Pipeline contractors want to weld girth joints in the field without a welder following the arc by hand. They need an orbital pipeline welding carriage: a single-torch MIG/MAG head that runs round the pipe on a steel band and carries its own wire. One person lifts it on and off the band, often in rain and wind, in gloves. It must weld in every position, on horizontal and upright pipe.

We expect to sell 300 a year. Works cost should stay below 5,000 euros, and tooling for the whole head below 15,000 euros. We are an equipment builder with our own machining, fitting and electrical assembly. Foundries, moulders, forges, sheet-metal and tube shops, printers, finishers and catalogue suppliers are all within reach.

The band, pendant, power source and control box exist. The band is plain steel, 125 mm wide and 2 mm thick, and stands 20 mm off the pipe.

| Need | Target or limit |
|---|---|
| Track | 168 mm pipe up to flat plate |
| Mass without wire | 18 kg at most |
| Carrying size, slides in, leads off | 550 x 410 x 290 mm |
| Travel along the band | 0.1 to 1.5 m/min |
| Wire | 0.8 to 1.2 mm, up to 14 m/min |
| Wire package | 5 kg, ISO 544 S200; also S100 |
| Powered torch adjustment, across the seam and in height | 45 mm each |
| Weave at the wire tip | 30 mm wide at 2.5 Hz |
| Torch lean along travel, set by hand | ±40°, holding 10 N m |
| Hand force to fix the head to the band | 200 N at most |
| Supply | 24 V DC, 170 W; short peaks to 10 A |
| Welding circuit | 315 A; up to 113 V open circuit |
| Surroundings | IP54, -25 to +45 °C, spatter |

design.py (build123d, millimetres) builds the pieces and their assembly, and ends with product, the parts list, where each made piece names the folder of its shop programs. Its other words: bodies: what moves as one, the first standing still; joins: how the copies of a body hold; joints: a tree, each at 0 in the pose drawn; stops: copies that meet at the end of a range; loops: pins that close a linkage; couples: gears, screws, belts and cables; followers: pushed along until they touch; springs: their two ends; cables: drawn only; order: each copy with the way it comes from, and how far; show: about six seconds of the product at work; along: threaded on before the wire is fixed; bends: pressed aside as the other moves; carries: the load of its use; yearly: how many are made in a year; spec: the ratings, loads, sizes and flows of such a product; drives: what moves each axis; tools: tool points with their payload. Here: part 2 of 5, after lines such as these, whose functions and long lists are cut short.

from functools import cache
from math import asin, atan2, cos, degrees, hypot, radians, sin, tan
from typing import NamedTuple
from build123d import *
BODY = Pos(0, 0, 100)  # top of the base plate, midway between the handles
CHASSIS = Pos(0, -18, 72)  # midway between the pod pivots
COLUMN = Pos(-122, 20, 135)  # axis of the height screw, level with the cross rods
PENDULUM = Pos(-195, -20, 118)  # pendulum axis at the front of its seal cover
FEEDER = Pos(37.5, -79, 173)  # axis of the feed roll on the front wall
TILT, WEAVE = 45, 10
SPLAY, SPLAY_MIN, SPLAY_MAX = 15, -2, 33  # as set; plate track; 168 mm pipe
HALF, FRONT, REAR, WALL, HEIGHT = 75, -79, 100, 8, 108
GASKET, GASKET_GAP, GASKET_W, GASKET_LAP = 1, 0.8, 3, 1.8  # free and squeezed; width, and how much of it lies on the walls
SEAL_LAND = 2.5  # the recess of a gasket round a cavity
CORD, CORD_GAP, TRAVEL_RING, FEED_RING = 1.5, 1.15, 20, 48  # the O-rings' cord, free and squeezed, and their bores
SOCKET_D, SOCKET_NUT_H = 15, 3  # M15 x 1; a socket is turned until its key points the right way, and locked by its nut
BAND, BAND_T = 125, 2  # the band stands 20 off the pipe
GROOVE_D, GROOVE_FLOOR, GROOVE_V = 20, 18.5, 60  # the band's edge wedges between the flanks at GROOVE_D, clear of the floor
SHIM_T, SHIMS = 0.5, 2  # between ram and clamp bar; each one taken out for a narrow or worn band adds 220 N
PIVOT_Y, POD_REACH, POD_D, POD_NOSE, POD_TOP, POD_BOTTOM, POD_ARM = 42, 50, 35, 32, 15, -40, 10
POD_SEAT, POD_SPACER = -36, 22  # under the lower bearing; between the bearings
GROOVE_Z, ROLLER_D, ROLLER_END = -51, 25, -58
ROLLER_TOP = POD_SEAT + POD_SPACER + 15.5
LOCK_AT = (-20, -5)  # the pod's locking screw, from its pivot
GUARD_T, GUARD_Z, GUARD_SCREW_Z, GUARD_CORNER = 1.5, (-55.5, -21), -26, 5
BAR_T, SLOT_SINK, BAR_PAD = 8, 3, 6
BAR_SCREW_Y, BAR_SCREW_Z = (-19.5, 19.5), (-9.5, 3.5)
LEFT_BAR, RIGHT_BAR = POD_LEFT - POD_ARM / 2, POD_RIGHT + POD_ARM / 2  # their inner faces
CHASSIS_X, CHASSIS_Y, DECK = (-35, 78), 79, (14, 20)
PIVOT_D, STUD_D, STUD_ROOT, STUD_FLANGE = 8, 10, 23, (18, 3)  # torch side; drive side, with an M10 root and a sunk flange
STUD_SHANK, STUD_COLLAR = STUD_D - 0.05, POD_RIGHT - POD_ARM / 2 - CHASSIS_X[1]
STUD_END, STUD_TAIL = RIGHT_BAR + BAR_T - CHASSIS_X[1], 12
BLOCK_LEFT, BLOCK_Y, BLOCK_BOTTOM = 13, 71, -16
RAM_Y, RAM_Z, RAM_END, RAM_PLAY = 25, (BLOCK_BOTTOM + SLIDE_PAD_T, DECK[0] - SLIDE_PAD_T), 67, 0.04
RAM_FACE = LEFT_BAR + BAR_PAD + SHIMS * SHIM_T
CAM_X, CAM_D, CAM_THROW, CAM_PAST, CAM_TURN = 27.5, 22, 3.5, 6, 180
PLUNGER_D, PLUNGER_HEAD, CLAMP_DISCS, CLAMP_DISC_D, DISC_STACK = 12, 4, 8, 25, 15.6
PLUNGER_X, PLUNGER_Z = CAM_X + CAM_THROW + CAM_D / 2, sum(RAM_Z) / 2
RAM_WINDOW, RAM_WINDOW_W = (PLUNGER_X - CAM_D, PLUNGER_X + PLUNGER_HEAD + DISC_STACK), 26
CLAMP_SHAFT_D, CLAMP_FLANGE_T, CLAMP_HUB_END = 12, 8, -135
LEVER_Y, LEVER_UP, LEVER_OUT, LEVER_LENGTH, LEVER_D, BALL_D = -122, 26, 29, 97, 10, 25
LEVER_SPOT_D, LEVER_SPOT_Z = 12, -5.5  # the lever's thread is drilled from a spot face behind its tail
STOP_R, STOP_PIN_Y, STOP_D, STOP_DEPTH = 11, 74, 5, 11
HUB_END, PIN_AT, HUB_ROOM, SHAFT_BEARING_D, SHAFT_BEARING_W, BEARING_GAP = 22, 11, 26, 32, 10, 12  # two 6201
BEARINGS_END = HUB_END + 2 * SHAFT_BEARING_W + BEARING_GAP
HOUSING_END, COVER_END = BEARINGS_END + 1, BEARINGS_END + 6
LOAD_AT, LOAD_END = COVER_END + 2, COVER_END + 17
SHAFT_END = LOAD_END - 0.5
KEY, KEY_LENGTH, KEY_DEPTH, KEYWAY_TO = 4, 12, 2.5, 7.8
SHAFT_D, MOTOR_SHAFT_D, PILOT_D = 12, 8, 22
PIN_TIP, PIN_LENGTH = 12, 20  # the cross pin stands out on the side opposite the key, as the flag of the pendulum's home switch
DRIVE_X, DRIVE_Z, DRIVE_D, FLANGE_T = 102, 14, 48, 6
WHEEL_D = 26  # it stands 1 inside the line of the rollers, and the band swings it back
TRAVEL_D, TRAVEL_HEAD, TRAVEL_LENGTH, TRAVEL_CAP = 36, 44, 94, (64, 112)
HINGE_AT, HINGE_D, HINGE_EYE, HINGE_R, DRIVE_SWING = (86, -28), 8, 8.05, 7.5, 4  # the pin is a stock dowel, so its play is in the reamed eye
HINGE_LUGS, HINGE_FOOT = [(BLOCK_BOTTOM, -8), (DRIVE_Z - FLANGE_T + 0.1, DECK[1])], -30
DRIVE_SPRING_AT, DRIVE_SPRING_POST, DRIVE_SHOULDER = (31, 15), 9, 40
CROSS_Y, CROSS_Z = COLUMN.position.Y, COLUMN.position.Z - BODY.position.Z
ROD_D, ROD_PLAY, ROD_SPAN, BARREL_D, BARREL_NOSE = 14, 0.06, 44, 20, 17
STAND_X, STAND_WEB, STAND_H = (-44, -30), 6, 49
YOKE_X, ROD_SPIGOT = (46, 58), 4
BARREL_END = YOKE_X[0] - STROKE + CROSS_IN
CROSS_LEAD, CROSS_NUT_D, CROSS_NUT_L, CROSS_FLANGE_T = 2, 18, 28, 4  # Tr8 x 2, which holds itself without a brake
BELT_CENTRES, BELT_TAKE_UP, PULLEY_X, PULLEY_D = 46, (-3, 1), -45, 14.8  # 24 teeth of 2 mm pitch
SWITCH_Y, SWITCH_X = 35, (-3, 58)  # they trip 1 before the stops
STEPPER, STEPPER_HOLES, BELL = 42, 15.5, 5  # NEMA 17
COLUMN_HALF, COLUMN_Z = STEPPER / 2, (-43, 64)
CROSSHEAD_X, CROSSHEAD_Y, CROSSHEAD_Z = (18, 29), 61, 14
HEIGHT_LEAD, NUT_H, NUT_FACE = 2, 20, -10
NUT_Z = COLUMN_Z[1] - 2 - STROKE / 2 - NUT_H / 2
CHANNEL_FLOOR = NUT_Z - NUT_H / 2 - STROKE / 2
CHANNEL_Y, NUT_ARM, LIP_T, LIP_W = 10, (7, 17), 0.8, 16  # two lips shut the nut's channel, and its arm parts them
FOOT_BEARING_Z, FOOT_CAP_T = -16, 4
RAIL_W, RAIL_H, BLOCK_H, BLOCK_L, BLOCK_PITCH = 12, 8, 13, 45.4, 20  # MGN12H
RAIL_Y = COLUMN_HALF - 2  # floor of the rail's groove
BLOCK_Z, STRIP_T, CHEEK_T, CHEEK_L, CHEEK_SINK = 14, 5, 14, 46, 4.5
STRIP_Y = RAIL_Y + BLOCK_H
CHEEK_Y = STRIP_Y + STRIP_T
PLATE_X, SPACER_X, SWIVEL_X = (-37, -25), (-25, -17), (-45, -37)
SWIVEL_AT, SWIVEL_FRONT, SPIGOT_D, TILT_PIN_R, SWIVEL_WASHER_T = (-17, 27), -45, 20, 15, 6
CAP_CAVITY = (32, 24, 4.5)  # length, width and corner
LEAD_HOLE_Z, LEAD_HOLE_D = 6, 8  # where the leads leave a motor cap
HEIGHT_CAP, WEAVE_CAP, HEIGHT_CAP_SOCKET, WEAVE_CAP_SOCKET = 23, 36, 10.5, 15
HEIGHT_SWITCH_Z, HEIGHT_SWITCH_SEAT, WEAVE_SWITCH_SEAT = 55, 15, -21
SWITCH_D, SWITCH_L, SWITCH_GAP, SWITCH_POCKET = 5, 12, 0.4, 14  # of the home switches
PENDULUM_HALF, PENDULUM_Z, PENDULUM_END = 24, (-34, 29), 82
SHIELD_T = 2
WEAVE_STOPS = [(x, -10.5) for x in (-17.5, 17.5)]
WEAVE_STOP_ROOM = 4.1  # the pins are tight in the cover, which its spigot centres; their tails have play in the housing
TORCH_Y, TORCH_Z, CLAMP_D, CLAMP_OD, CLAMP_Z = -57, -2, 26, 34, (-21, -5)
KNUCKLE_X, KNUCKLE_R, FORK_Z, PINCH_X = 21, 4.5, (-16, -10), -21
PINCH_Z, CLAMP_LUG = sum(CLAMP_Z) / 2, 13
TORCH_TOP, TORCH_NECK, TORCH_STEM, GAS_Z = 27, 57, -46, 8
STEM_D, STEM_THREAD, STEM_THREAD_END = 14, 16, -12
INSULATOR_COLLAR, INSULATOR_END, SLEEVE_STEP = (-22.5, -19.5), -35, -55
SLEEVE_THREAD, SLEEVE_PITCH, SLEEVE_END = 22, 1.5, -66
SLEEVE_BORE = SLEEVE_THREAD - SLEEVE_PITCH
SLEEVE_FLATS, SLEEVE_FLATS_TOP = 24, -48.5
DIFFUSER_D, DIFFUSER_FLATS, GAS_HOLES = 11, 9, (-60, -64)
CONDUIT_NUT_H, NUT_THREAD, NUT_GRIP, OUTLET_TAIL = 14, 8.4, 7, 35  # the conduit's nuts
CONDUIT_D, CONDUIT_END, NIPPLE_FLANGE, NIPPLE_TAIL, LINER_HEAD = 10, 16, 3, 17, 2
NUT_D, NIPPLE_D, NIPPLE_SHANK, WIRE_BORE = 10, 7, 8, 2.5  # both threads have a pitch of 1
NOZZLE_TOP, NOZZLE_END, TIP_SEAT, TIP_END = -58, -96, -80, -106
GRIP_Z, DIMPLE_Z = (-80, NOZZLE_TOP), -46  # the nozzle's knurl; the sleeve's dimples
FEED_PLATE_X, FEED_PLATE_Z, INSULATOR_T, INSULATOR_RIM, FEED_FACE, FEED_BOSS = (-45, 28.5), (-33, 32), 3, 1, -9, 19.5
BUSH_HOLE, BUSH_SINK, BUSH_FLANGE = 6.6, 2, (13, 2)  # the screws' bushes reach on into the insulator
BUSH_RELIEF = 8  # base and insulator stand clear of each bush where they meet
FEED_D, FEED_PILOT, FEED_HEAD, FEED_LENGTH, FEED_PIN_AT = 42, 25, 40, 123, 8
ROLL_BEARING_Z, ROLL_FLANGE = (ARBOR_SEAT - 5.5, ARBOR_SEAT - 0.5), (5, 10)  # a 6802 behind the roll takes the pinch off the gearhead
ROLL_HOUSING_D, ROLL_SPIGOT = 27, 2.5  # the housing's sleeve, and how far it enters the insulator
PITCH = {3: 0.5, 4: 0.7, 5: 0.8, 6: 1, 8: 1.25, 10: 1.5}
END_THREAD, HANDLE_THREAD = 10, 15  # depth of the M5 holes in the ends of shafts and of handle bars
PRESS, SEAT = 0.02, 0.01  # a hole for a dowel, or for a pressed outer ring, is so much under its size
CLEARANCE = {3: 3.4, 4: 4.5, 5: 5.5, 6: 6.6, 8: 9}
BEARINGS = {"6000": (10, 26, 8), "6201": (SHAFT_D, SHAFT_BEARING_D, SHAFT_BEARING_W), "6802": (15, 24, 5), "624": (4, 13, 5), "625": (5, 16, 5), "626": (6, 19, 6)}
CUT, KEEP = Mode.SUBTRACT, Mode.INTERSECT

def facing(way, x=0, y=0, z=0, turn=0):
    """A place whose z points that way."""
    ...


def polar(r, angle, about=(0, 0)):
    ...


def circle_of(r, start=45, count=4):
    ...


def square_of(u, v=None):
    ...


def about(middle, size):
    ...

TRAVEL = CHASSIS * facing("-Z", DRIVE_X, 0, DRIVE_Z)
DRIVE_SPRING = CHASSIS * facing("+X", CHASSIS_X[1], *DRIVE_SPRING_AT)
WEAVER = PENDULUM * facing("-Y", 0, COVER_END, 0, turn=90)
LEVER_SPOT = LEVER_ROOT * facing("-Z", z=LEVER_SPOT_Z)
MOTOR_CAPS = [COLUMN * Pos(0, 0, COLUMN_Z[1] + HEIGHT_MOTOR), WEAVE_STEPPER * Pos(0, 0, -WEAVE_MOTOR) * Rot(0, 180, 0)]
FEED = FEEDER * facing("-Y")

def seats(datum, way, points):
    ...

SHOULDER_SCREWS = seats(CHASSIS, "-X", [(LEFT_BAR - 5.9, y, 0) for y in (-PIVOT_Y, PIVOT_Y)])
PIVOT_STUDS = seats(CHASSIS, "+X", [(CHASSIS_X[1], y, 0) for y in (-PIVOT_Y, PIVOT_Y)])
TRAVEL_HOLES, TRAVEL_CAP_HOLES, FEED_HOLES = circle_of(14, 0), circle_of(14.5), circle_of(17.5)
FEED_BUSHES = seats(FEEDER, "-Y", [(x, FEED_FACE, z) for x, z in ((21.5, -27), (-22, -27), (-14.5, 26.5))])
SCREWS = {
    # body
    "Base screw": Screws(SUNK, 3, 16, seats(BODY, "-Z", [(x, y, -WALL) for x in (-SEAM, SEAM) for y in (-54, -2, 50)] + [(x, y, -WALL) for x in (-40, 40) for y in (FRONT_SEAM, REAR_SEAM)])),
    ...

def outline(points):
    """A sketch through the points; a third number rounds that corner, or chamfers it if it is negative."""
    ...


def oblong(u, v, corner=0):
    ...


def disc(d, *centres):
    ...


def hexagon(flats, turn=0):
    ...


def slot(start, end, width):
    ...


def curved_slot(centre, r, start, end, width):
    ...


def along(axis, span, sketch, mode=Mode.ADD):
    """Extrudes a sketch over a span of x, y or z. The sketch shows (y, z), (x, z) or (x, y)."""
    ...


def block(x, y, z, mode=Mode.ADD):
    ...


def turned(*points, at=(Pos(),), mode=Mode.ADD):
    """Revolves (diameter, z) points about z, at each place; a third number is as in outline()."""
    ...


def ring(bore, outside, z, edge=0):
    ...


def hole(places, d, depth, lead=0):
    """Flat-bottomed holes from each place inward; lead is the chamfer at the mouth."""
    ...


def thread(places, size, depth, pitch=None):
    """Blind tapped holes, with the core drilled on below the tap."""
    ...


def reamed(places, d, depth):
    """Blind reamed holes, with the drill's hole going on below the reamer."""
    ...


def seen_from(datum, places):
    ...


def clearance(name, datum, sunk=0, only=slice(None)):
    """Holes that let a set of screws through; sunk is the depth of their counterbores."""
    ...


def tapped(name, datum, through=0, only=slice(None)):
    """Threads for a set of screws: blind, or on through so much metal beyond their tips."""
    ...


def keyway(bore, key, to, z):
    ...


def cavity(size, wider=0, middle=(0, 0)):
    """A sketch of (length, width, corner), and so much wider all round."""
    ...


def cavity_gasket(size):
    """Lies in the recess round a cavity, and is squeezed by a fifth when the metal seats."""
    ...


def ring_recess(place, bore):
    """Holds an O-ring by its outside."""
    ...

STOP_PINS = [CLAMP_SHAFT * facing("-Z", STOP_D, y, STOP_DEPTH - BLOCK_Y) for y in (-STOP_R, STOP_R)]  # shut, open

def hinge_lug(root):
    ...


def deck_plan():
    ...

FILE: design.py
def make_chassis():
    left, right = CHASSIS_X
    channel = [(left, RAM_Y, 0), (RAM_END + 6.5, RAM_Y, 6.5), (RAM_END + 6.5, 14, 0), (right, 14, 0)]
    with BuildPart() as part:
        along("Z", DECK, deck_plan())
        along("Y", (-BLOCK_Y, BLOCK_Y), outline([(BLOCK_LEFT, BLOCK_BOTTOM, 14), (right, BLOCK_BOTTOM), (right, DECK[0]), (BLOCK_LEFT, DECK[0])]))
        along("Z", (BLOCK_BOTTOM, DECK[0]), outline(channel + [(x, -y, corner) for x, y, corner in channel[::-1]]), CUT)
        for z in HINGE_LUGS:
            along("Z", z, hinge_lug(right))
        hole([Pos(*HINGE_AT, DECK[1])], HINGE_D - PRESS, DECK[1] - BLOCK_BOTTOM)
        thread(seen_from(CHASSIS, [DRIVE_SPRING]), 5, 11)
        hole([facing("-Y", CAM_X, -BLOCK_Y)], CLAMP_SHAFT_D + 0.5, BLOCK_Y)
        hole([facing("-Y", CAM_X, -BLOCK_Y)], 15, 3, lead=0.3)
        hole([facing("+Y", CAM_X, BLOCK_Y)], CLAMP_SHAFT_D, BLOCK_Y, lead=0.3)
        reamed([at * Pos(0, 0, STOP_DEPTH) for at in seen_from(CHASSIS, STOP_PINS)], STOP_D - PRESS, STOP_DEPTH + 0.2)
        hole(seen_from(CHASSIS, PIVOT_STUDS), *STUD_FLANGE)
        thread(seen_from(CHASSIS, PIVOT_STUDS), STUD_D, STUD_ROOT + 2.5)
        tapped("Body screw", CHASSIS, through=1, only=slice(0, 4, 2))
        tapped("Body screw", CHASSIS, only=slice(1, 4, 2))
        for name in ("Keeper screw", "Clamp flange screw"):
            tapped(name, CHASSIS)
        clearance("Lip screw", CHASSIS)
    return part.part


def make_deck_lip():
    """Lies on the deck before the body's base plate."""
    back, z = FRONT - CHASSIS.position.Y - 0.2, (DECK[1], DECK[1] + WALL)
    with BuildPart() as part:
        along("Z", z, deck_plan())
        block(CHASSIS_X, (back, CHASSIS_Y), z, CUT)
        along("Z", (z[0] + 3, z[1]), oblong((-10, 51), (-CHASSIS_Y - 5, back - 2), 3.5), CUT)
        tapped("Lip screw", CHASSIS, through=2)
    return part.part


def make_keeper_plate():
    with BuildPart() as part:
        along("Z", (BLOCK_BOTTOM - 3, BLOCK_BOTTOM), oblong((BLOCK_LEFT - 2, 74), (-BLOCK_Y, BLOCK_Y), 3))
        clearance("Keeper screw", CHASSIS)
    return part.part


def make_clamp_ram():
    """Pulls the torch-side pods against the band."""
    z, corner = (RAM_Z[0] + RAM_PLAY, RAM_Z[1] - RAM_PLAY), 4.2
    _, size, length, places = SCREWS["Bar screw"]
    with BuildPart() as part:
        block((RAM_FACE, RAM_END), about(0, 2 * (RAM_Y - RAM_PLAY)), z)
        along("Z", z, oblong(RAM_WINDOW, about(0, RAM_WINDOW_W), corner), CUT)
        along("Z", z, slot(*[(RAM_WINDOW[1] - corner, y) for y in about(0, RAM_WINDOW_W)], 2 * corner), CUT)  # frees the last disc's rim
        along("Z", z, oblong((-25, 13), (-18, 18), 6.5), CUT)
        block((CAM_X - 7, CAM_X + 2 * CAM_THROW + 7), (-RAM_Y, RAM_Y), (-7, RAM_Z[1]), CUT)
        hole([facing("+X", RAM_END, 0, PLUNGER_Z)], PLUNGER_D, RAM_END - RAM_WINDOW[1], lead=0.3)
        thread(seen_from(CHASSIS, places), size, length + SHIMS * SHIM_T + 1.6 * PITCH[size])
    return part.part


@cache
def make_clamp_shim():
    """Draws out downward when the bar's screws are eased."""
    with BuildPart() as part:
        along("X", (0, SHIM_T), oblong(about(0, 2 * RAM_Y), RAM_Z, 1))
        for y in BAR_SCREW_Y:
            along("X", (0, SHIM_T), slot((y, BAR_SCREW_Z[0]), (y, RAM_Z[1] + 5), CLEARANCE[5]), CUT)
    return part.part


def make_plunger():
    """Takes the eccentric's push through the disc springs. Its head slides between the ram's pads, so it can't cock."""
    through, stem = RAM_END - PLUNGER_X, PLUNGER_D - 0.06
    with BuildPart() as part:
        turned((0, 0), (32, 0), (32, PLUNGER_HEAD), (stem, PLUNGER_HEAD), (stem, through, -0.3), (6, through), (6, through + 9.5, -0.6), (0, through + 9.5))
        along("Z", (0, through + 10), oblong(about(0, RAM_WINDOW_W - 0.4), about(0, RAM_Z[1] - RAM_Z[0] - 2 * RAM_PLAY)), KEEP)
    return part.part


def make_eccentric():
    with BuildPart() as part:
        along("Z", (-8, 8), disc(CAM_D - 0.06, (CAM_THROW, 0)))
        hole([Pos(0, 0, 8)], CLAMP_SHAFT_D, 16, lead=0.3)
        hole([facing("-Y", 0, -CAM_D / 2)], 4, CAM_D)
    return part.part


def make_clamp_shaft():
    shoulder, tail = BLOCK_Y + CLAMP_FLANGE_T + 0.1, -STOP_PIN_Y - 4.5
    with BuildPart() as part:
        turned((0, tail), (CLAMP_SHAFT_D - 0.04, tail, -0.5), (CLAMP_SHAFT_D - 0.04, shoulder), (15, shoulder), (15, -CLAMP_HUB_END, -0.5), (0, -CLAMP_HUB_END))
        hole([facing("-Y", 0, -8)], 4 - PRESS, 16)
        hole([facing("-Y", 0, -8, -STOP_PIN_Y)], STOP_D - PRESS, 16)
        hole([LEVER_SPOT * Pos(0, 0, 10)], LEVER_SPOT_D, 10)
        hole([LEVER_SPOT], LEVER_D, 20)
        hole([Pos(0, 0, -CLAMP_HUB_END)], 4, LEVER_Y - CLAMP_HUB_END)
    return part.part


CLAMP_FLANGE = CHASSIS * facing("-Y", CAM_X, -BLOCK_Y, 0)


def make_clamp_flange():
    with BuildPart() as part:
        turned((CLAMP_SHAFT_D, -2.5, -0.3), (14.96, -2.5, -0.3), (14.96, 0), (27, 0), (27, CLAMP_FLANGE_T, -0.4), (CLAMP_SHAFT_D, CLAMP_FLANGE_T, -0.3))
        clearance("Clamp flange screw", CLAMP_FLANGE)
    return part.part


def make_clamp_lever():
    end, shoulder = LEVER_LENGTH, LEVER_LENGTH - 11
    with BuildPart() as part:
        turned((0, -5), (LEVER_D, -5, -1), (LEVER_D, shoulder, -0.3), (8, shoulder), (8, end, -0.8), (0, end))
    return part.part


def side_bar(x, sunk, bottom, top, pivot):
    """The bar between two pods: x is its span, sunk that of the recesses for the locking screws."""
    half = [(PIVOT_Y - 7, bottom, 8), (PIVOT_Y + 16, -26.5, 5), (PIVOT_Y + 26, -16, 12), (PIVOT_Y + 30.5, 0, 20), (PIVOT_Y + 26, 13, 4), (PIVOT_Y, 13, 0 if top == 13 else 8), (PIVOT_Y - 10, top, 0 if top == 13 else 8)]
    along("X", x, outline(half + [(-y, z, corner) for y, z, corner in half[::-1]]))
    r, lean = hypot(*LOCK_AT), degrees(atan2(-LOCK_AT[1], -LOCK_AT[0]))
    play = degrees(asin(0.25 / r))
    for side in (-1, 1):
        ends = [90 - side * (90 + lean + splay) for splay in (SPLAY_MIN + play, SPLAY_MAX - play)]
        along("X", x, curved_slot((side * PIVOT_Y, 0), r, *ends, 6.5), CUT)
        along("X", sunk, curved_slot((side * PIVOT_Y, 0), r, *ends, 13), CUT)
    along("X", x, disc(pivot, (-PIVOT_Y, 0), (PIVOT_Y, 0)), CUT)


def make_clamp_bar():
    outer = LEFT_BAR - BAR_T
    with BuildPart() as part:
        side_bar((outer, LEFT_BAR), (outer, outer + SLOT_SINK), BLOCK_BOTTOM, 13, PIVOT_D)
        block((LEFT_BAR, LEFT_BAR + BAR_PAD), (-27.5, 27.5), (BLOCK_BOTTOM, 13))
        hole([at * Pos(0, 0, 3) for at in seen_from(CHASSIS, SHOULDER_SCREWS)], 13.5, 3)
        clearance("Bar screw", CHASSIS, sunk=6)
    return part.part


def make_drive_bar():
    """Loops round the drive housing, and ends its swing."""
    swing = 2 * hypot(DRIVE_X - HINGE_AT[0], HINGE_AT[1]) * sin(radians(DRIVE_SWING / 2))
    outer, inside, outside = RIGHT_BAR + BAR_T, DRIVE_D / 2 + swing, 33.5
    with BuildSketch() as plan:
        add(oblong((RIGHT_BAR, outer), (-80, 80)))
        add(disc(2 * outside, (DRIVE_X, 0)))
        fillet(plan.vertices().filter_by_position(Axis.X, outer - 1, outer + 1).filter_by_position(Axis.Y, -40, 40), 4.5)
        add(disc(2 * inside, (DRIVE_X, 0)), mode=CUT)
    with BuildPart() as part:
        side_bar((RIGHT_BAR, DRIVE_X + outside + 1), (outer - SLOT_SINK, outer), -21, 6, STUD_D)
        along("Z", (-30, 20), plan.sketch, KEEP)
    return part.part


@cache
def make_pivot_stud():
    """Carries a drive-side pod."""
    collar, end, shank = STUD_COLLAR, STUD_END + STUD_TAIL, STUD_SHANK
    flange, seat = STUD_FLANGE[0] - 0.2, -STUD_FLANGE[1]
    with BuildPart() as part:
        turned((0, -STUD_ROOT), (STUD_D, -STUD_ROOT, -1), (STUD_D, seat), (flange, seat), (flange, 0), (12, 0), (12, collar - 3), (16, collar - 3), (16, collar),
               (shank, collar), (shank, STUD_END, -0.3), (8, STUD_END), (8, end, -0.8), (0, end))
        for side in (-1, 1):
            block(about(side * 8, 3), (-8, 8), (collar - 3, collar), CUT)  # spanner flats
    return part.part


# ================================================================ pods
def pod_housing(guarded):
    axis = (0, -POD_REACH)
    with BuildPart() as part:
        along("X", about(0, POD_ARM), outline([(-POD_REACH, -18), (8, -18, 8), (8, 12, 8), (-POD_REACH, 12)]))
        along("Z", (POD_SEAT, POD_TOP), disc(POD_D, axis))
        fillet(part.edges().filter_by(Axis.Z).filter_by_position(Axis.Y, 10 - POD_REACH, -20), 4.5)
        along("Z", (POD_BOTTOM, POD_SEAT), disc(POD_NOSE, axis))
        hole([Pos(*axis, POD_TOP)], 20, POD_TOP - POD_BOTTOM)  # bores
        hole([Pos(*axis, POD_TOP)], 29, 11)
        hole([Pos(*axis, POD_TOP - 11)], BEARINGS["6000"][1], POD_TOP - 11 - POD_SEAT, lead=0.5)
        hole([Pos(*axis, POD_TOP)], 30, 9)  # M30 x 1
        hole([facing("+X", POD_ARM / 2)], PIVOT_D if guarded else STUD_D, POD_ARM, lead=0.3)
        hole([facing("+X", POD_ARM / 2, *LOCK_AT)], 6, POD_ARM)
        if guarded:
            hole([facing("+X", POD_D / 2, -POD_REACH, GUARD_SCREW_Z)], 3, POD_D)
    return part.part


@cache
def make_pod_housing():
    return pod_housing(guarded=False)


@cache
def make_guarded_pod_housing():
    return pod_housing(guarded=True)


@cache
def make_pod_cap():
    """Screws down onto the upper bearing; its head stays just off the housing."""
    foot, under, top = POD_SEAT + POD_SPACER + 16, POD_TOP + 0.2, POD_TOP + 1.7
    with BuildPart() as part:
        turned((20, foot), (25.8, foot), (25.8, 7.5), (30, 7.5, -0.6), (30, under - 2), (28.4, under - 2), (28.4, under), (POD_D - 0.5, under), (POD_D - 0.5, top, -0.4), (0, top), (0, 12), (20, 12))
        along("Z", (under, top), disc(3.5, *circle_of(POD_D / 2 - 0.25)), CUT)  # for a pin spanner
    return part.part


@cache
def make_roller():
    floor, rim = [about(GROOVE_Z, BAND_T + (d - GROOVE_D) * tan(radians(GROOVE_V / 2))) for d in (GROOVE_FLOOR, ROLLER_D)]
    with BuildPart() as part:
        turned((0, ROLLER_END), (ROLLER_D, ROLLER_END, -1), (ROLLER_D, rim[0]), (GROOVE_FLOOR, floor[0]), (GROOVE_FLOOR, floor[1]), (ROLLER_D, rim[1]),
               (ROLLER_D, POD_BOTTOM - 1, -0.5), (14, POD_BOTTOM - 1, 1), (14, POD_SEAT), (10, POD_SEAT), (10, ROLLER_TOP, -0.5), (0, ROLLER_TOP))
        thread([Pos(0, 0, ROLLER_TOP)], 5, END_THREAD)
    return part.part


def spacer(bore, outside, length):
    with BuildPart() as part:
        ring(bore, outside, (0, length))
    return part.part


@cache
def make_pod_inner_spacer():
    return spacer(10.2, 14, POD_SPACER)


@cache
def make_pod_outer_spacer():
    return spacer(22, 25.8, POD_SPACER)


@cache
def make_end_washer():
    return spacer(CLEARANCE[5], 15, 2)


@cache
def make_pod_guard():
    with BuildPart() as part:
        ring(POD_D, POD_D + 2 * GUARD_T, GUARD_Z)
        along("Y", (-POD_D, POD_D), outline([(-POD_D, GUARD_Z[0]), (0, GUARD_Z[0]), (0, GUARD_Z[1], GUARD_CORNER), (-POD_D, GUARD_Z[1])]), KEEP)
        hole([facing("-X", -POD_D / 2 - GUARD_T, 0, GUARD_SCREW_Z)], CLEARANCE[3], 3)
    return part.part


# ================================================================ travel drive and the pieces it shares with the pendulum
def cartridge_bores(place, behind):
    """Seat of the two bearings, and room for the shaft's hub behind them."""
    mouth = [place * Pos(0, 0, HOUSING_END)]
    hole(mouth, HUB_ROOM, HOUSING_END - behind)
    hole(mouth, SHAFT_BEARING_D, HOUSING_END - HUB_END, lead=0.5)


def seal_bores(place):
    mouth = [place * Pos(0, 0, COVER_END)]
    hole(mouth, 21, COVER_END - BEARINGS_END)
    hole(mouth, 24, 4, lead=0.3)  # lip seal 16 x 24 x 4
    hole([place * Pos(0, 0, HOUSING_END)], HUB_ROOM, HOUSING_END - BEARINGS_END)


def make_drive_housing():
    """Swings on its hinge, and the disc springs on its post press the wheel to the band; off the band the post lies on the chassis."""
    r, back, face = DRIVE_D / 2, CHASSIS_X[1], CHASSIS_X[1] + DRIVE_SPRING_POST
    x0, (y0, y1) = HINGE_AT[0] - HINGE_R, about(HINGE_AT[1], 2 * HINGE_R)
    (near, far), high = about(DRIVE_SPRING_AT[0], 13), DRIVE_SPRING_AT[1] + 6.5
    top, lug = DRIVE_Z - FLANGE_T, (HINGE_LUGS[0][0] - 0.1, HINGE_LUGS[0][1] + 0.1)
    heel = HINGE_AT[0] + HINGE_R * tan(radians(30))
    with BuildPart() as part:
        along("Z", (DRIVE_Z - HOUSING_END, top), disc(DRIVE_D, (DRIVE_X, 0)))
        along("Z", (HINGE_FOOT, top), outline([(x0, y0, HINGE_R - 0.01), (heel, y0, HINGE_R - 0.01), (heel - (y0 + r) * tan(radians(30)), -r, 6.5), (DRIVE_X, -r), (DRIVE_X, 0), (x0, 0)]))
        along("Z", (lug[1], top), outline([(back, 0), (DRIVE_X, 0), (DRIVE_X, r), (face, r, 6.5), (face, far - 2), (back, far - 2)]))
        along("X", (back, face), outline([(near, 0), (far - 2, 0), (far - 2, 6, 6.5), (far, 10, 4), (far, high, 6), (near, high, 6)]))
        block((back, DRIVE_X + r), (y0, y1 + 0.5), lug, CUT)
        hole([Pos(*HINGE_AT, top)], HINGE_EYE, top - HINGE_FOOT, lead=0.3)
        hole([facing("+X", face, *DRIVE_SPRING_AT)], 7.5, DRIVE_SPRING_POST)
        cartridge_bores(CHASSIS.inverse() * TRAVEL, FLANGE_T)
        tapped("Motor flange screw", CHASSIS)
        tapped("Drive cover screw", CHASSIS)
    return part.part


def make_motor_flange():
    with BuildPart() as part:
        turned((PILOT_D, 0, -0.3), (DRIVE_D, 0, -0.4), (DRIVE_D, FLANGE_T), (19, FLANGE_T), (19, 2.5), (PILOT_D, 2.5))
        clearance("Travel gearhead screw", TRAVEL)
        clearance("Motor flange screw", TRAVEL)
    return part.part


def make_drive_cover():
    spigot = SHAFT_BEARING_D - 0.1
    with BuildPart() as part:
        turned((0, BEARINGS_END), (spigot, BEARINGS_END, -0.3), (spigot, HOUSING_END), (DRIVE_D, HOUSING_END), (DRIVE_D, COVER_END, -0.4), (0, COVER_END))
        seal_bores(Pos())
        clearance("Drive cover screw", TRAVEL)
    return part.part


def key_outline(start, width, length):
    return slot((0, start + width / 2), (0, start + length - width / 2), width)


@cache
def make_output_shaft():
    with BuildPart() as part:
        turned((0, 4), (17, 4, -0.5), (17, HUB_END), (SHAFT_D, HUB_END), (SHAFT_D, SHAFT_END, -0.5), (0, SHAFT_END))
        hole([facing("-Z", z=4)], MOTOR_SHAFT_D, 15, lead=0.3)
        hole([facing("+X", 9, 0, PIN_AT)], 3 - PRESS, 18)
        along("X", (SHAFT_D / 2 - KEY_DEPTH, SHAFT_D), key_outline(LOAD_AT + 1, KEY, KEY_LENGTH), CUT)
        thread([Pos(0, 0, SHAFT_END)], 5, END_THREAD)
    return part.part


@cache
def make_inner_spacer():
    return spacer(SHAFT_D + 0.2, 16, BEARING_GAP)


@cache
def make_outer_spacer():
    return spacer(27.5, SHAFT_BEARING_D - 0.2, BEARING_GAP)


@cache
def make_seal_sleeve():
    with BuildPart() as part:
        ring(12.1, 16, (BEARINGS_END, LOAD_AT), 0.4)
    return part.part


def make_drive_wheel():
    """Knurled and hardened; it bites the band's edge."""
    with BuildPart() as part:
        ring(SHAFT_D, WHEEL_D, (LOAD_AT, LOAD_END), 0.5)
        keyway(SHAFT_D, KEY, KEYWAY_TO, (LOAD_AT, LOAD_END))
    return part.part


def make_travel_cap():
    """Covers the motor's brake and encoder, and carries its socket."""
    skirt, top = -TRAVEL_CAP[0], -TRAVEL_CAP[1]
    with BuildPart() as part:
        turned((SOCKET_D, top), (39, top, -1), (39, skirt, -0.3), (TRAVEL_D - 0.5, skirt), (TRAVEL_D - 0.5, -TRAVEL_LENGTH), (18, -TRAVEL_LENGTH), (18, top + 6), (SOCKET_D, top + 6))
        ring_recess(Pos(0, 0, -TRAVEL_LENGTH), TRAVEL_RING)
        for corner, mouth in zip(TRAVEL_CAP_HOLES, circle_of(22)):
            along("Z", (top, top + 2), slot(corner, mouth, 7), CUT)
        clearance("Travel cap screw", TRAVEL)
    return part.part


# ================================================================ cross slide
BARRELS = seats(BODY, "-X", [(-HALF, CROSS_Y + y, CROSS_Z) for y in (-ROD_SPAN, ROD_SPAN)])
RODS = seats(BODY, "-X", [(YOKE_X[0] + ROD_SPIGOT, CROSS_Y + y, CROSS_Z) for y in (-ROD_SPAN, ROD_SPAN)])
ROD_LENGTH = YOKE_X[0] + ROD_SPIGOT - COLUMN.position.X - CROSSHEAD_X[0]


@cache
def make_guide_barrel():
    end = -HALF - BARREL_END
    with BuildPart() as part:
        turned((ROD_D, end, -0.5), (BARREL_D - 0.05, end, -0.5), (BARREL_D - 0.05, -WALL - 1), (BARREL_D + 0.03, -WALL), (BARREL_D + 0.03, 0), (27, 0), (27, 10, -1), (22, 10),
               (22, BARREL_NOSE, -0.5), (18, BARREL_NOSE), (18, BARREL_NOSE - 3), (ROD_D, BARREL_NOSE - 3))
    return part.part


@cache
def make_guide_rod():
    with BuildPart() as part:
        turned((0, 0), (ROD_D - ROD_PLAY, 0, -0.5), (ROD_D - ROD_PLAY, ROD_LENGTH, -0.5), (0, ROD_LENGTH))
        thread([facing("-Z")], 5, END_THREAD)
    return part.part


def make_cross_stand():
    """Carries the barrels inside the body, the cross screw and its motor."""
    (y0, y1), (m0, m1), top = about(CROSS_Y, 2 * ROD_SPAN + 28), about(CROSS_Y, STEPPER), CROSS_Z + BELT_CENTRES + STEPPER / 2
    face = STAND_X[1]
    with BuildPart() as part:
        along("X", STAND_X, outline([(y0, 0), (y1, 0), (y1, STAND_H, 10), (m1, STAND_H, 7), (m1, top, 3), (m0, top, 3), (m0, STAND_H, 7), (y0, STAND_H, 10)]))
        block((STAND_X[0] + STAND_WEB, face), (y0, y1), (STAND_H + 8, top), CUT)
        hole(seats(Pos(), "+X", [(face, CROSS_Y + y, CROSS_Z) for y in (-ROD_SPAN, ROD_SPAN)]), BARREL_D, 14)
        hole([facing("+X", face, CROSS_Y, CROSS_Z)], 15, 14)
        hole([facing("+X", face, CROSS_Y, CROSS_Z)], BEARINGS["626"][1], 12, lead=0.5)
        for (y, z), width in [((0, 0), PILOT_D + 0.2), *[(corner, CLEARANCE[3]) for corner in square_of(STEPPER_HOLES)]]:  # the motor slides to take the belt and tension it
            along("X", STAND_X, slot(*[(CROSS_Y + y, CROSS_Z + BELT_CENTRES + z + shift) for shift in BELT_TAKE_UP], width), CUT)
        tapped("Retainer screw", BODY)
        tapped("Stand screw", BODY)
    return part.part


def make_bearing_retainer():
    x = (STAND_X[1], STAND_X[1] + 2)
    with BuildPart() as part:
        along("X", x, oblong(about(CROSS_Y, 40), about(CROSS_Z, 24), 4))
        along("X", x, disc(15, (CROSS_Y, CROSS_Z)), CUT)
        clearance("Retainer screw", BODY)
    return part.part


def make_pulley_spacer():
    return spacer(6.1, 10, STAND_X[1] - 12 - PULLEY_X)


def make_cross_yoke():
    """Joins the rods to the cross nut; its tab trips the end switches."""
    (y0, y1), (z0, z1), (t0, t1) = about(CROSS_Y, 2 * ROD_SPAN + 20), about(CROSS_Z, 26), about(SWITCH_Y, 8)
    with BuildPart() as part:
        along("X", YOKE_X, outline([(y0, z0, 8), (t0, z0, 5.5), (t0, 9, 1), (t1, 9, 1), (t1, z0, 5.5), (y1, z0, 8), (y1, z1, 8), (y0, z1, 8)]))
        hole(seats(Pos(), "-X", [(YOKE_X[0], CROSS_Y + y, CROSS_Z) for y in (-ROD_SPAN, ROD_SPAN)]), ROD_D, ROD_SPIGOT, lead=0.3)
        hole([facing("-X", YOKE_X[0], CROSS_Y, CROSS_Z)], CROSS_NUT_D, 12, lead=0.3)
        clearance("Yoke screw", BODY, sunk=4)
        tapped("Cross nut screw", BODY)
    return part.part


SLIT = 1.5


def make_crosshead():
    with BuildPart() as part:
        along("X", CROSSHEAD_X, oblong((-CROSSHEAD_Y, CROSSHEAD_Y), (-CROSSHEAD_Z, CROSSHEAD_Z), 1))
        hole(seats(Pos(), "+X", [(CROSSHEAD_X[1], y, 0) for y in (-ROD_SPAN, ROD_SPAN)]), ROD_D, 11, lead=0.3)
        clearance("Crosshead screw", COLUMN, sunk=5)
        tapped("Rod clamp screw", COLUMN, through=4)
        hole(seen_from(COLUMN, SCREWS["Rod clamp screw"].places), CLEARANCE[4], CROSSHEAD_Z)
        for side in (-1, 1):
            block(CROSSHEAD_X, sorted((side * ROD_SPAN, side * CROSSHEAD_Y)), about(0, SLIT), CUT)
    return part.part


# ================================================================ height slide
def make_height_column():
    (bottom, top), half = COLUMN_Z, COLUMN_HALF
    with BuildPart() as part:
        block((-half, half), (-half, half), COLUMN_Z)
        block((CROSSHEAD_X[0], half), (-half, half), (-CROSSHEAD_Z - 0.1, CROSSHEAD_Z + 0.1), CUT)
        along("X", (-half, 8), oblong((-CHANNEL_Y, CHANNEL_Y), (CHANNEL_FLOOR, top + 10), 4.5), CUT)  # the nut's channel
        for side in (-1, 1):
            block(about(0, RAIL_W + 0.06), sorted((side * RAIL_Y, side * half)), COLUMN_Z, CUT)
        hole([Pos(0, 0, top)], PILOT_D, 2.5)
        hole([facing("-Z", z=bottom)], 10, CHANNEL_FLOOR - bottom)
        hole([facing("-Z", z=bottom)], BEARINGS["625"][1] - SEAT, FOOT_BEARING_Z + 5 - bottom, lead=0.5)
        hole([facing("+X", half, 0, HEIGHT_SWITCH_Z)], SWITCH_D, half - 8)
        hole([facing("+X", half, 0, HEIGHT_SWITCH_Z)], SWITCH_POCKET, half - HEIGHT_SWITCH_SEAT)
        for name in ("Rail screw", "Crosshead screw", "Height motor screw"):
            tapped(name, COLUMN)
    return part.part


@cache
def make_cover_strip():
    """Joins the rail's block to the cheek, and keeps spatter off the rail."""
    with BuildPart() as part:
        along("Y", (STRIP_Y, CHEEK_Y), oblong((-16, 16), about(BLOCK_Z, 157), 2))
        clearance("Block screw", COLUMN, sunk=2)
        tapped("Cheek screw", COLUMN, through=1)
        tapped("Strip screw", COLUMN, through=1)
    return part.part


CHEEKS = [COLUMN * Pos(0, 0, 2 * BLOCK_Z) * Rot(180, 0, 0), COLUMN]


@cache
def make_cheek():
    front = CHEEK_Y + CHEEK_T
    with BuildPart() as part:
        along("Y", (CHEEK_Y, front), oblong((SPACER_X[1], -SPACER_X[1]), about(BLOCK_Z, CHEEK_L), 2))
        hole([facing("+Y", 0, front, BLOCK_Z)], 18, CHEEK_SINK)
        clearance("Cheek screw", COLUMN, sunk=5)
        clearance("Strip screw", COLUMN)
        tapped("Carriage screw", COLUMN)
    return part.part

def make_front_post():
    with BuildPart() as part:
        along("X", SPACER_X, oblong((-61, -CHEEK_Y - 0.5), (-5, 79), 2))
        clearance("Carriage screw", COLUMN)
        tapped("Post screw", COLUMN, through=2)
    return part.part


def make_rear_post():
    with BuildPart() as part:
        along("X", SPACER_X, oblong((CHEEK_Y + 0.5, CHEEK_Y + CHEEK_T), (-5, 37), 2))
        clearance("Carriage screw", COLUMN)
    return part.part


TILT_PIN = COLUMN * facing("-X", PLATE_X[1], SWIVEL_AT[0], SWIVEL_AT[1] + TILT_PIN_R)


def make_carriage_plate():
    face = PLATE_X[0]
    with BuildPart() as part:
        along("X", PLATE_X, outline([(-61, 20, 2), (-53, 20, 4.5), (-53, -17, 2), (52, -17, 2), (52, 39, 3), (25, 39, 7), (3, 61, 3), (-38, 61, 4.5), (-38, 79, 2), (-61, 79, 2)]))
        turned((0, 0), (SPIGOT_D - 0.05, 0), (SPIGOT_D - 0.05, 7.6), (0, 7.6), at=[facing("-X", face, *SWIVEL_AT)])
        hole([facing("-X", face - 8, *SWIVEL_AT)], 8, 20)
        hole([COLUMN.inverse() * TILT_PIN * Pos(0, 0, 12)], STOP_D - PRESS, 12)
        for name in ("Carriage screw", "Post screw", "Nut screw"):
            clearance(name, COLUMN, sunk=7)
        tapped("Inner shield screw", COLUMN)
    return part.part


def make_nut_arm():
    """Slim and round at both ends, so that it slips between the channel's lips."""
    with BuildPart() as part:
        along("X", (PLATE_X[1], NUT_FACE), oblong(about(0, NUT_ARM[0]), about(NUT_Z, NUT_ARM[1]), 3))
        clearance("Nut screw", COLUMN)
    return part.part


INNER_SHIELD = [(-103, -79, 3), (46, -79, 3), (46, -29, 3), (36, -22, 3), (36, -7, 3), (-50, -7, 3), (-50, -29, 3), (-103, -29, 3)]


def make_inner_shield():
    with BuildPart() as part:
        along("X", (PLATE_X[1], PLATE_X[1] + SHIELD_T), outline(INNER_SHIELD))
        clearance("Inner shield screw", COLUMN)
    return part.part


def motor_cap(length, socket_at, datum):
    """Finned cap over a stepper's leads, with its socket."""
    half = STEPPER / 2
    with BuildPart() as part:
        along("Z", (0, length), oblong((-half, half), (-half, half), -1.5))
        along("Z", (0, length - 4.5), cavity(CAP_CAVITY), CUT)
        along("Z", (0, GASKET_GAP), cavity(CAP_CAVITY, SEAL_LAND), CUT)
        for k in range(6):
            block((-half, half), about(5 * k - 12.5, 2.5), (length - 2.5, length), CUT)
        for side in (-1, 1):
            along("Z", (6, length), slot((0, side * 18), (0, side * 30), 6.5), CUT)
        hole([facing("-X", -half, 0, socket_at)], SOCKET_D, 10)
        hole([facing("+X", half, 0, LEAD_HOLE_Z)], LEAD_HOLE_D, 6)
        hole([facing("+X", half, 0, LEAD_HOLE_Z)], 10, 1.1)  # the lead cover keeps the bush in
        clearance("Motor cap screw", datum)
        tapped("Lead cover screw", datum, through=2)
    return part.part


def make_height_cap():
    return motor_cap(HEIGHT_CAP, HEIGHT_CAP_SOCKET, MOTOR_CAPS[0])


def make_weave_cap():
    return motor_cap(WEAVE_CAP, WEAVE_CAP_SOCKET, MOTOR_CAPS[1])


@cache
def make_cap_gasket():
    return cavity_gasket(CAP_CAVITY)


@cache
def make_lead_cover():
    face = STEPPER / 2
    with BuildPart() as part:
        along("X", (face, face + 13), oblong((-11, 11), (-23, 11), 1))
        along("X", (face, face + 10), oblong((-3.25, 3.25), (-30, LEAD_HOLE_Z + 3.25), 3.2), CUT)
        for side in (-1, 1):
            along("X", (face + 5.5, face + 13), slot((side * 7.5, 5), (side * 20, 5), 6.5), CUT)
        clearance("Lead cover screw", MOTOR_CAPS[0])
    return part.part


def make_swivel_plate():
    play = degrees(asin(0.25 / TILT_PIN_R))
    with BuildPart() as part:
        along("X", SWIVEL_X, outline([(SWIVEL_FRONT, -40, 2), (27, -40, 2), (27, 42, 4), (12, 49, 6), (-32, 49, 8), (SWIVEL_FRONT, 38, 6)]))
        hole([facing("+X", SWIVEL_X[1], *SWIVEL_AT)], SPIGOT_D, 8, lead=0.5)
        along("X", SWIVEL_X, curved_slot(SWIVEL_AT, TILT_PIN_R, 90 - TILT + play, 90 + TILT - play, STOP_D + 0.5), CUT)
        clearance("Swivel plate screw", COLUMN)
        tapped("Swivel blanking screw", COLUMN)
    return part.part


def make_swivel_washer():
    with BuildPart() as part:
        turned((8.4, 0), (40, 0), (40, 3, -0.8), (26, 3), (26, SWIVEL_WASHER_T, -0.8), (8.4, SWIVEL_WASHER_T))
    return part.part


# ================================================================ pendulum unit
PENDULUM_SECTION = (-PENDULUM_HALF, PENDULUM_HALF), PENDULUM_Z
# The switch stands beside the middle of the swing: it sees the drive pin's end on one side only, and trips as the torch passes the seam
WEAVE_SWITCH_AT = (3, COVER_END - PIN_AT)
WEAVE_SWITCH = PENDULUM * facing("-Z", *WEAVE_SWITCH_AT, -PIN_TIP - SWITCH_GAP)


def make_pendulum_housing():
    front, bottom = COVER_END - HOUSING_END, PENDULUM_Z[0]
    with BuildPart() as part:
        along("Y", (front, PENDULUM_END), oblong(*PENDULUM_SECTION, 3))
        block((PENDULUM_HALF, PENDULUM_HALF + 4), (14, 67), (-23, 22))
        cartridge_bores(PENDULUM.inverse() * WEAVER, 0)
        hole([facing("+Y", 0, PENDULUM_END)], 36, PENDULUM_END - COVER_END, lead=0.5)
        hole([facing("-Z", *WEAVE_SWITCH_AT, bottom)], SWITCH_D, -bottom)  # the home switch and its lead
        hole([facing("-Z", *WEAVE_SWITCH_AT, bottom)], SWITCH_POCKET, WEAVE_SWITCH_SEAT - bottom)
        along("Z", (bottom, bottom + 5), slot(WEAVE_SWITCH_AT, (WEAVE_SWITCH_AT[0], PENDULUM_END + 10), 7), CUT)
        reamed([facing("-Y", x, front, z) for x, z in WEAVE_STOPS], WEAVE_STOP_ROOM, 6.5)
        for name in ("Swivel plate screw", "Weave gearhead screw", "Weave cover screw", "Outer shield screw"):
            tapped(name, PENDULUM)
    return part.part


def make_weave_cover():
    back = COVER_END - HOUSING_END
    with BuildPart() as part:
        along("Y", (0, back), oblong(*PENDULUM_SECTION, 3))
        along("Y", (back, back + 1), disc(SHAFT_BEARING_D - 0.1))
        seal_bores(PENDULUM.inverse() * WEAVER)
        along("Y", (0, back), disc(4 - PRESS, *WEAVE_STOPS), CUT)
        clearance("Weave cover screw", PENDULUM)
    return part.part


SHIELD_X, SHIELD_FLOOR, SHIELD_SIDE, SHIELD_TOP, SHIELD_BEND = (-28, 22), (-35, 108), (2, 74), 27, 2


def make_outer_shield():
    left, under = SHIELD_X[0], PENDULUM_Z[0] - SHIELD_T
    root = left + SHIELD_T + SHIELD_BEND
    with BuildPart() as part:
        along("Z", (under, under + SHIELD_T), oblong((root + 1, SHIELD_X[1]), SHIELD_FLOOR, 4))
        along("Y", SHIELD_SIDE, outline([(root + 2, under), (root + 2, under + SHIELD_T), (left + SHIELD_T, under + SHIELD_T, SHIELD_BEND), (left + SHIELD_T, SHIELD_TOP), (left, SHIELD_TOP), (left, under, SHIELD_BEND + SHIELD_T)]))
        fillet(part.edges().filter_by(Axis.X).group_by(Axis.Z)[-1], 4)
        clearance("Outer shield screw", PENDULUM)
    return part.part


CLAMP_GAP, KNUCKLE = 1.5, (KNUCKLE_X, TORCH_Y)


def knuckle(face, side):
    """The hinge eye of one half of the torch clamp, from its split face over to the other half."""
    tip = TORCH_Y + side * KNUCKLE_R
    return [(KNUCKLE_X - 5.5, face, 2.2), (KNUCKLE_X - 3, tip, 3), (KNUCKLE_X + KNUCKLE_R, tip, 4.4)]


def make_torch_arm():
    hub, r, face = (COVER_END - LOAD_END, COVER_END - LOAD_AT), 13, TORCH_Y + CLAMP_GAP / 2
    with BuildPart() as part:
        along("Y", hub, outline([(-r, CLAMP_Z[0]), (r, CLAMP_Z[0]), (r, r, 8), (-r, r, 8)]))
        along("Z", CLAMP_Z, outline([(PINCH_X - 6, face), *knuckle(face, -1), (KNUCKLE_X + KNUCKLE_R, TORCH_Y + 10, 4), (r, TORCH_Y + 22, 8), (r, hub[0]), (-r, hub[0]), (-r, TORCH_Y + 11, 4.5), (PINCH_X - 6, TORCH_Y + 11, 1)]))
        block((-r, r), (hub[0] - 12, hub[0]), (CLAMP_Z[1] - 3, CLAMP_Z[1]), CUT)
        along("Z", CLAMP_Z, disc(CLAMP_D, (0, TORCH_Y)), CUT)
        block((8, 30), (TORCH_Y - 10, TORCH_Y + 5.5), FORK_Z, CUT)
        along("Z", CLAMP_Z, disc(4 - PRESS, KNUCKLE), CUT)
        hole([facing("+Y", 0, hub[1])], SHAFT_D, hub[1] - hub[0], lead=0.3)
        along("Y", hub, oblong(about(0, KEY), (0, KEYWAY_TO)), CUT)
        hole([facing("-Y", PINCH_X, TORCH_Y, PINCH_Z)], 6, 12)
    return part.part


def make_clamp_cap():
    face, r = TORCH_Y - CLAMP_GAP / 2, CLAMP_OD / 2
    with BuildSketch() as plan:
        add(disc(CLAMP_OD, (0, TORCH_Y)))
        add(oblong((PINCH_X - 6, 0), (TORCH_Y - CLAMP_LUG, TORCH_Y)))
        fillet(plan.vertices().sort_by_distance((-11, TORCH_Y - CLAMP_LUG, 0))[0], 4.5)
        add(oblong((-40, 40), (face, 0)), mode=CUT)
        add(disc(13, KNUCKLE), mode=CUT)
    with BuildPart() as part:
        along("Z", CLAMP_Z, plan.sketch)
        along("Z", (FORK_Z[0] + 0.15, FORK_Z[1] - 0.15), outline([(8, face), *knuckle(face, 1), (KNUCKLE_X + KNUCKLE_R, TORCH_Y - 4.5, 4), polar(r - 0.05, -60, (0, TORCH_Y))]))
        along("Z", CLAMP_Z, disc(CLAMP_D, (0, TORCH_Y)), CUT)
        along("Z", CLAMP_Z, disc(4.1, KNUCKLE), CUT)
        hole([facing("-Y", PINCH_X, TORCH_Y - r, PINCH_Z)], CLEARANCE[6], r)
    return part.part


# ================================================================ torch
def make_torch_body():
    """Carries the current, and the diffuser seats on its end, metal to metal; gas runs down its bore round the liner."""
    with BuildPart() as part:
        turned((6, TORCH_STEM), (STEM_D, TORCH_STEM), (STEM_D, STEM_THREAD_END), (STEM_THREAD, STEM_THREAD_END + 1), (STEM_THREAD, -2), (STEM_THREAD - 1.4, -2), (STEM_THREAD - 1.4, 0),
               (25, 0), (25, 15), (24, 15), (24, TORCH_TOP, -0.4), (12, TORCH_TOP), (12, 46, -0.6), (10, 46), (10, TORCH_NECK, -0.6), (6, TORCH_NECK))
        thread([facing("-Z", z=TORCH_STEM)], 10, 11, pitch=1)
        hole([facing("-X", -12.5, 0, GAS_Z)], 4.2, 12.5)
        thread([facing("-X", -12.5, 0, GAS_Z)], 8, 6.5, pitch=1)
    return part.part


def make_torch_insulator():
    """Screws onto the body's cool end and stands off the stem; its lower collar keeps the nozzle sleeve 3.5 from the clamp."""
    under, (low, high), bore, relief = CLAMP_Z[1] - TORCH_Z, INSULATOR_COLLAR, STEM_THREAD - 1, SLEEVE_THREAD - 2
    with BuildPart() as part:
        turned((bore, INSULATOR_END), (SLEEVE_THREAD, INSULATOR_END, -0.9), (SLEEVE_THREAD, low - 2.5), (relief, low - 2.5), (relief, low), (28, low), (28, high), (CLAMP_D, high), (CLAMP_D, under), (30, under), (30, 0, -0.8),
               (STEM_THREAD, 0), (STEM_THREAD, STEM_THREAD_END - 2), (bore, STEM_THREAD_END - 2))
    return part.part


DIMPLES = [Rot(0, 0, 45 * k) * facing("+X", 13, 0, DIMPLE_Z) for k in range(8)]  # for a pin spanner


def make_nozzle_sleeve():
    """The heat break: the 20 of stainless wall between its step and the insulator are 6 K/W, so the thread stays at 180 C with the nozzle at 250."""
    end, top = SLEEVE_END, INSULATOR_COLLAR[0]
    with BuildPart() as part:
        turned((18.5, end), (22, end, -0.6), (22, NOZZLE_TOP - 2), (20.6, NOZZLE_TOP - 2), (20.6, NOZZLE_TOP), (26, NOZZLE_TOP), (26, top, -0.3), (SLEEVE_THREAD + 0.4, top), (SLEEVE_THREAD + 0.4, top - 1.5), (SLEEVE_THREAD, top - 1.5),
               (SLEEVE_THREAD, INSULATOR_END - 3), (SLEEVE_BORE, INSULATOR_END - 3), (SLEEVE_BORE, SLEEVE_STEP), (18.5, SLEEVE_STEP))
        turned((0, 0), (3, 0), (3, -0.3), (0, -1.2), at=DIMPLES, mode=CUT)
        for side in (-1, 1):
            block(about(side * (SLEEVE_FLATS / 2 + 1), 2), (-8, 8), (NOZZLE_TOP, SLEEVE_FLATS_TOP), CUT)  # spanner flats
    return part.part


def make_gas_nozzle():
    with BuildPart() as part:
        turned((16, NOZZLE_END), (21.5, NOZZLE_END, -1), (26, NOZZLE_END + 12), (26, NOZZLE_TOP, -0.3), (22, NOZZLE_TOP), (22, NOZZLE_TOP - 10), (21, NOZZLE_TOP - 10), (21, NOZZLE_END + 13))
    return part.part


def make_gas_diffuser():
    collar, flats = TORCH_STEM - 4, (TIP_SEAT + 2, TIP_SEAT + 10)
    with BuildPart() as part:
        turned((5, TIP_SEAT), (DIFFUSER_D, TIP_SEAT, -1), (DIFFUSER_D, collar), (STEM_D, collar), (STEM_D, TORCH_STEM), (8.6, TORCH_STEM), (8.6, TORCH_STEM + 1.5), (10, TORCH_STEM + 1.5),
               (10, TORCH_STEM + 9, -0.6), (6, TORCH_STEM + 9), (6, TIP_SEAT + 14), (5, TIP_SEAT + 14))
        hole([facing("-Z", z=TIP_SEAT)], 6, 9)
        hole([facing("+X", 6, 0, z) for z in GAS_HOLES], 2, 12)
        for side in (-1, 1):
            block((-6, 6), about(side * (DIFFUSER_FLATS / 2 + 1), 2), flats, CUT)  # spanner flats
    return part.part


@cache
def make_lug_washer():
    return spacer(12.3, 23, 2)


def hex_blank(flats, z, turn=0):
    """A hexagon bar with its corners chamfered at both ends."""
    along("Z", z, hexagon(flats, turn))
    corners = flats / cos(radians(30)) + 0.2
    edge = (corners - flats + 0.4) / 2 * tan(radians(30))
    turned((0, z[0]), (flats - 0.4, z[0]), (corners, z[0] + edge), (corners, z[1] - edge), (flats - 0.4, z[1]), (0, z[1]), mode=KEEP)


def make_lug_nut():
    with BuildPart() as part:
        hex_blank(17, (0, 11))
        hole([Pos(0, 0, 11)], 12, 11)
    return part.part


def conduit_nut(floor):
    """Draws a nipple's flange down on the end of its thread."""
    with BuildPart() as part:
        hex_blank(14, (0, CONDUIT_NUT_H))
        hole([facing("-Z")], NIPPLE_D + 0.1, CONDUIT_NUT_H)
        hole([facing("-Z")], NUT_D - 1, floor)
        hole([facing("-Z")], NUT_D, NUT_THREAD)
    return part.part


TORCH_NUT_FLOOR, OUTLET_NUT_FLOOR = NUT_GRIP + LINER_HEAD + NIPPLE_FLANGE, NUT_GRIP + NIPPLE_FLANGE


def make_torch_nut():
    return conduit_nut(TORCH_NUT_FLOOR)


def make_outlet_nut():
    return conduit_nut(OUTLET_NUT_FLOOR)


@cache
def make_conduit_nipple():
    """Screws into an end of the conduit, and carries the feed force into the nut. Its plain shank takes the conduit's bending: 24 MPa in a weave of 3 degrees, 51 when the PTFE yields."""
    flange = NUT_D - 1.2
    with BuildPart() as part:
        turned((WIRE_BORE, -NIPPLE_FLANGE, -0.5), (flange, -NIPPLE_FLANGE), (flange, 0), (NIPPLE_D, 0), (NIPPLE_D, NIPPLE_TAIL, -0.6), (WIRE_BORE, NIPPLE_TAIL, -0.3))
    return part.part


# ================================================================ wire feeder
def make_feeder_insulator():
    """Parts the live feeder, the motor and the body from each other, and shuts the wall's hole; the gearhead's face is set in sealant."""
    x, z = [(low - INSULATOR_RIM, high + INSULATOR_RIM) for low, high in (FEED_PLATE_X, FEED_PLATE_Z)]
    with BuildPart() as part:
        along("Y", (-INSULATOR_T, 0), oblong(x, z, 3 + INSULATOR_RIM))
        along("Y", (-ROLL_FLANGE[0], -INSULATOR_T), oblong(about(0, 2 * FEED_BOSS), about(0, 2 * FEED_BOSS), 3.5))
        hole([facing("+Y")], FEED_PILOT, ROLL_FLANGE[0], lead=0.3)
        hole([facing("-Y", 0, -ROLL_FLANGE[0])], ROLL_HOUSING_D, ROLL_SPIGOT + 0.3, lead=0.3)
        hole(seen_from(FEEDER, FEED_BUSHES), BUSH_RELIEF, BUSH_SINK - INSULATOR_T - FEED_FACE)
        clearance("Feed motor screw", FEEDER)
        clearance("Feeder screw", FEEDER)
    return part.part


def make_roll_housing():
    """Centres in line with the gearhead, and slides over the arbor's bearing, whose outer ring floats in it. It keeps the motor's screws off the live base."""
    spigot, back, nose = ROLL_HOUSING_D - 0.04, ROLL_FLANGE[0] - ROLL_SPIGOT, ROLL_BEARING_Z[1]
    with BuildPart() as part:
        along("Z", ROLL_FLANGE, oblong(about(0, 2 * FEED_BOSS), about(0, 2 * FEED_BOSS), 3.5))
        turned((0, back), (spigot, back), (spigot, ROLL_FLANGE[0]), (ROLL_HOUSING_D, ROLL_FLANGE[0]), (ROLL_HOUSING_D, nose), (0, nose))
        hole([facing("-Z", z=back)], BEARINGS["6802"][1], nose - back, lead=0.5)  # H7
        clearance("Feed motor screw", FEED)
    return part.part
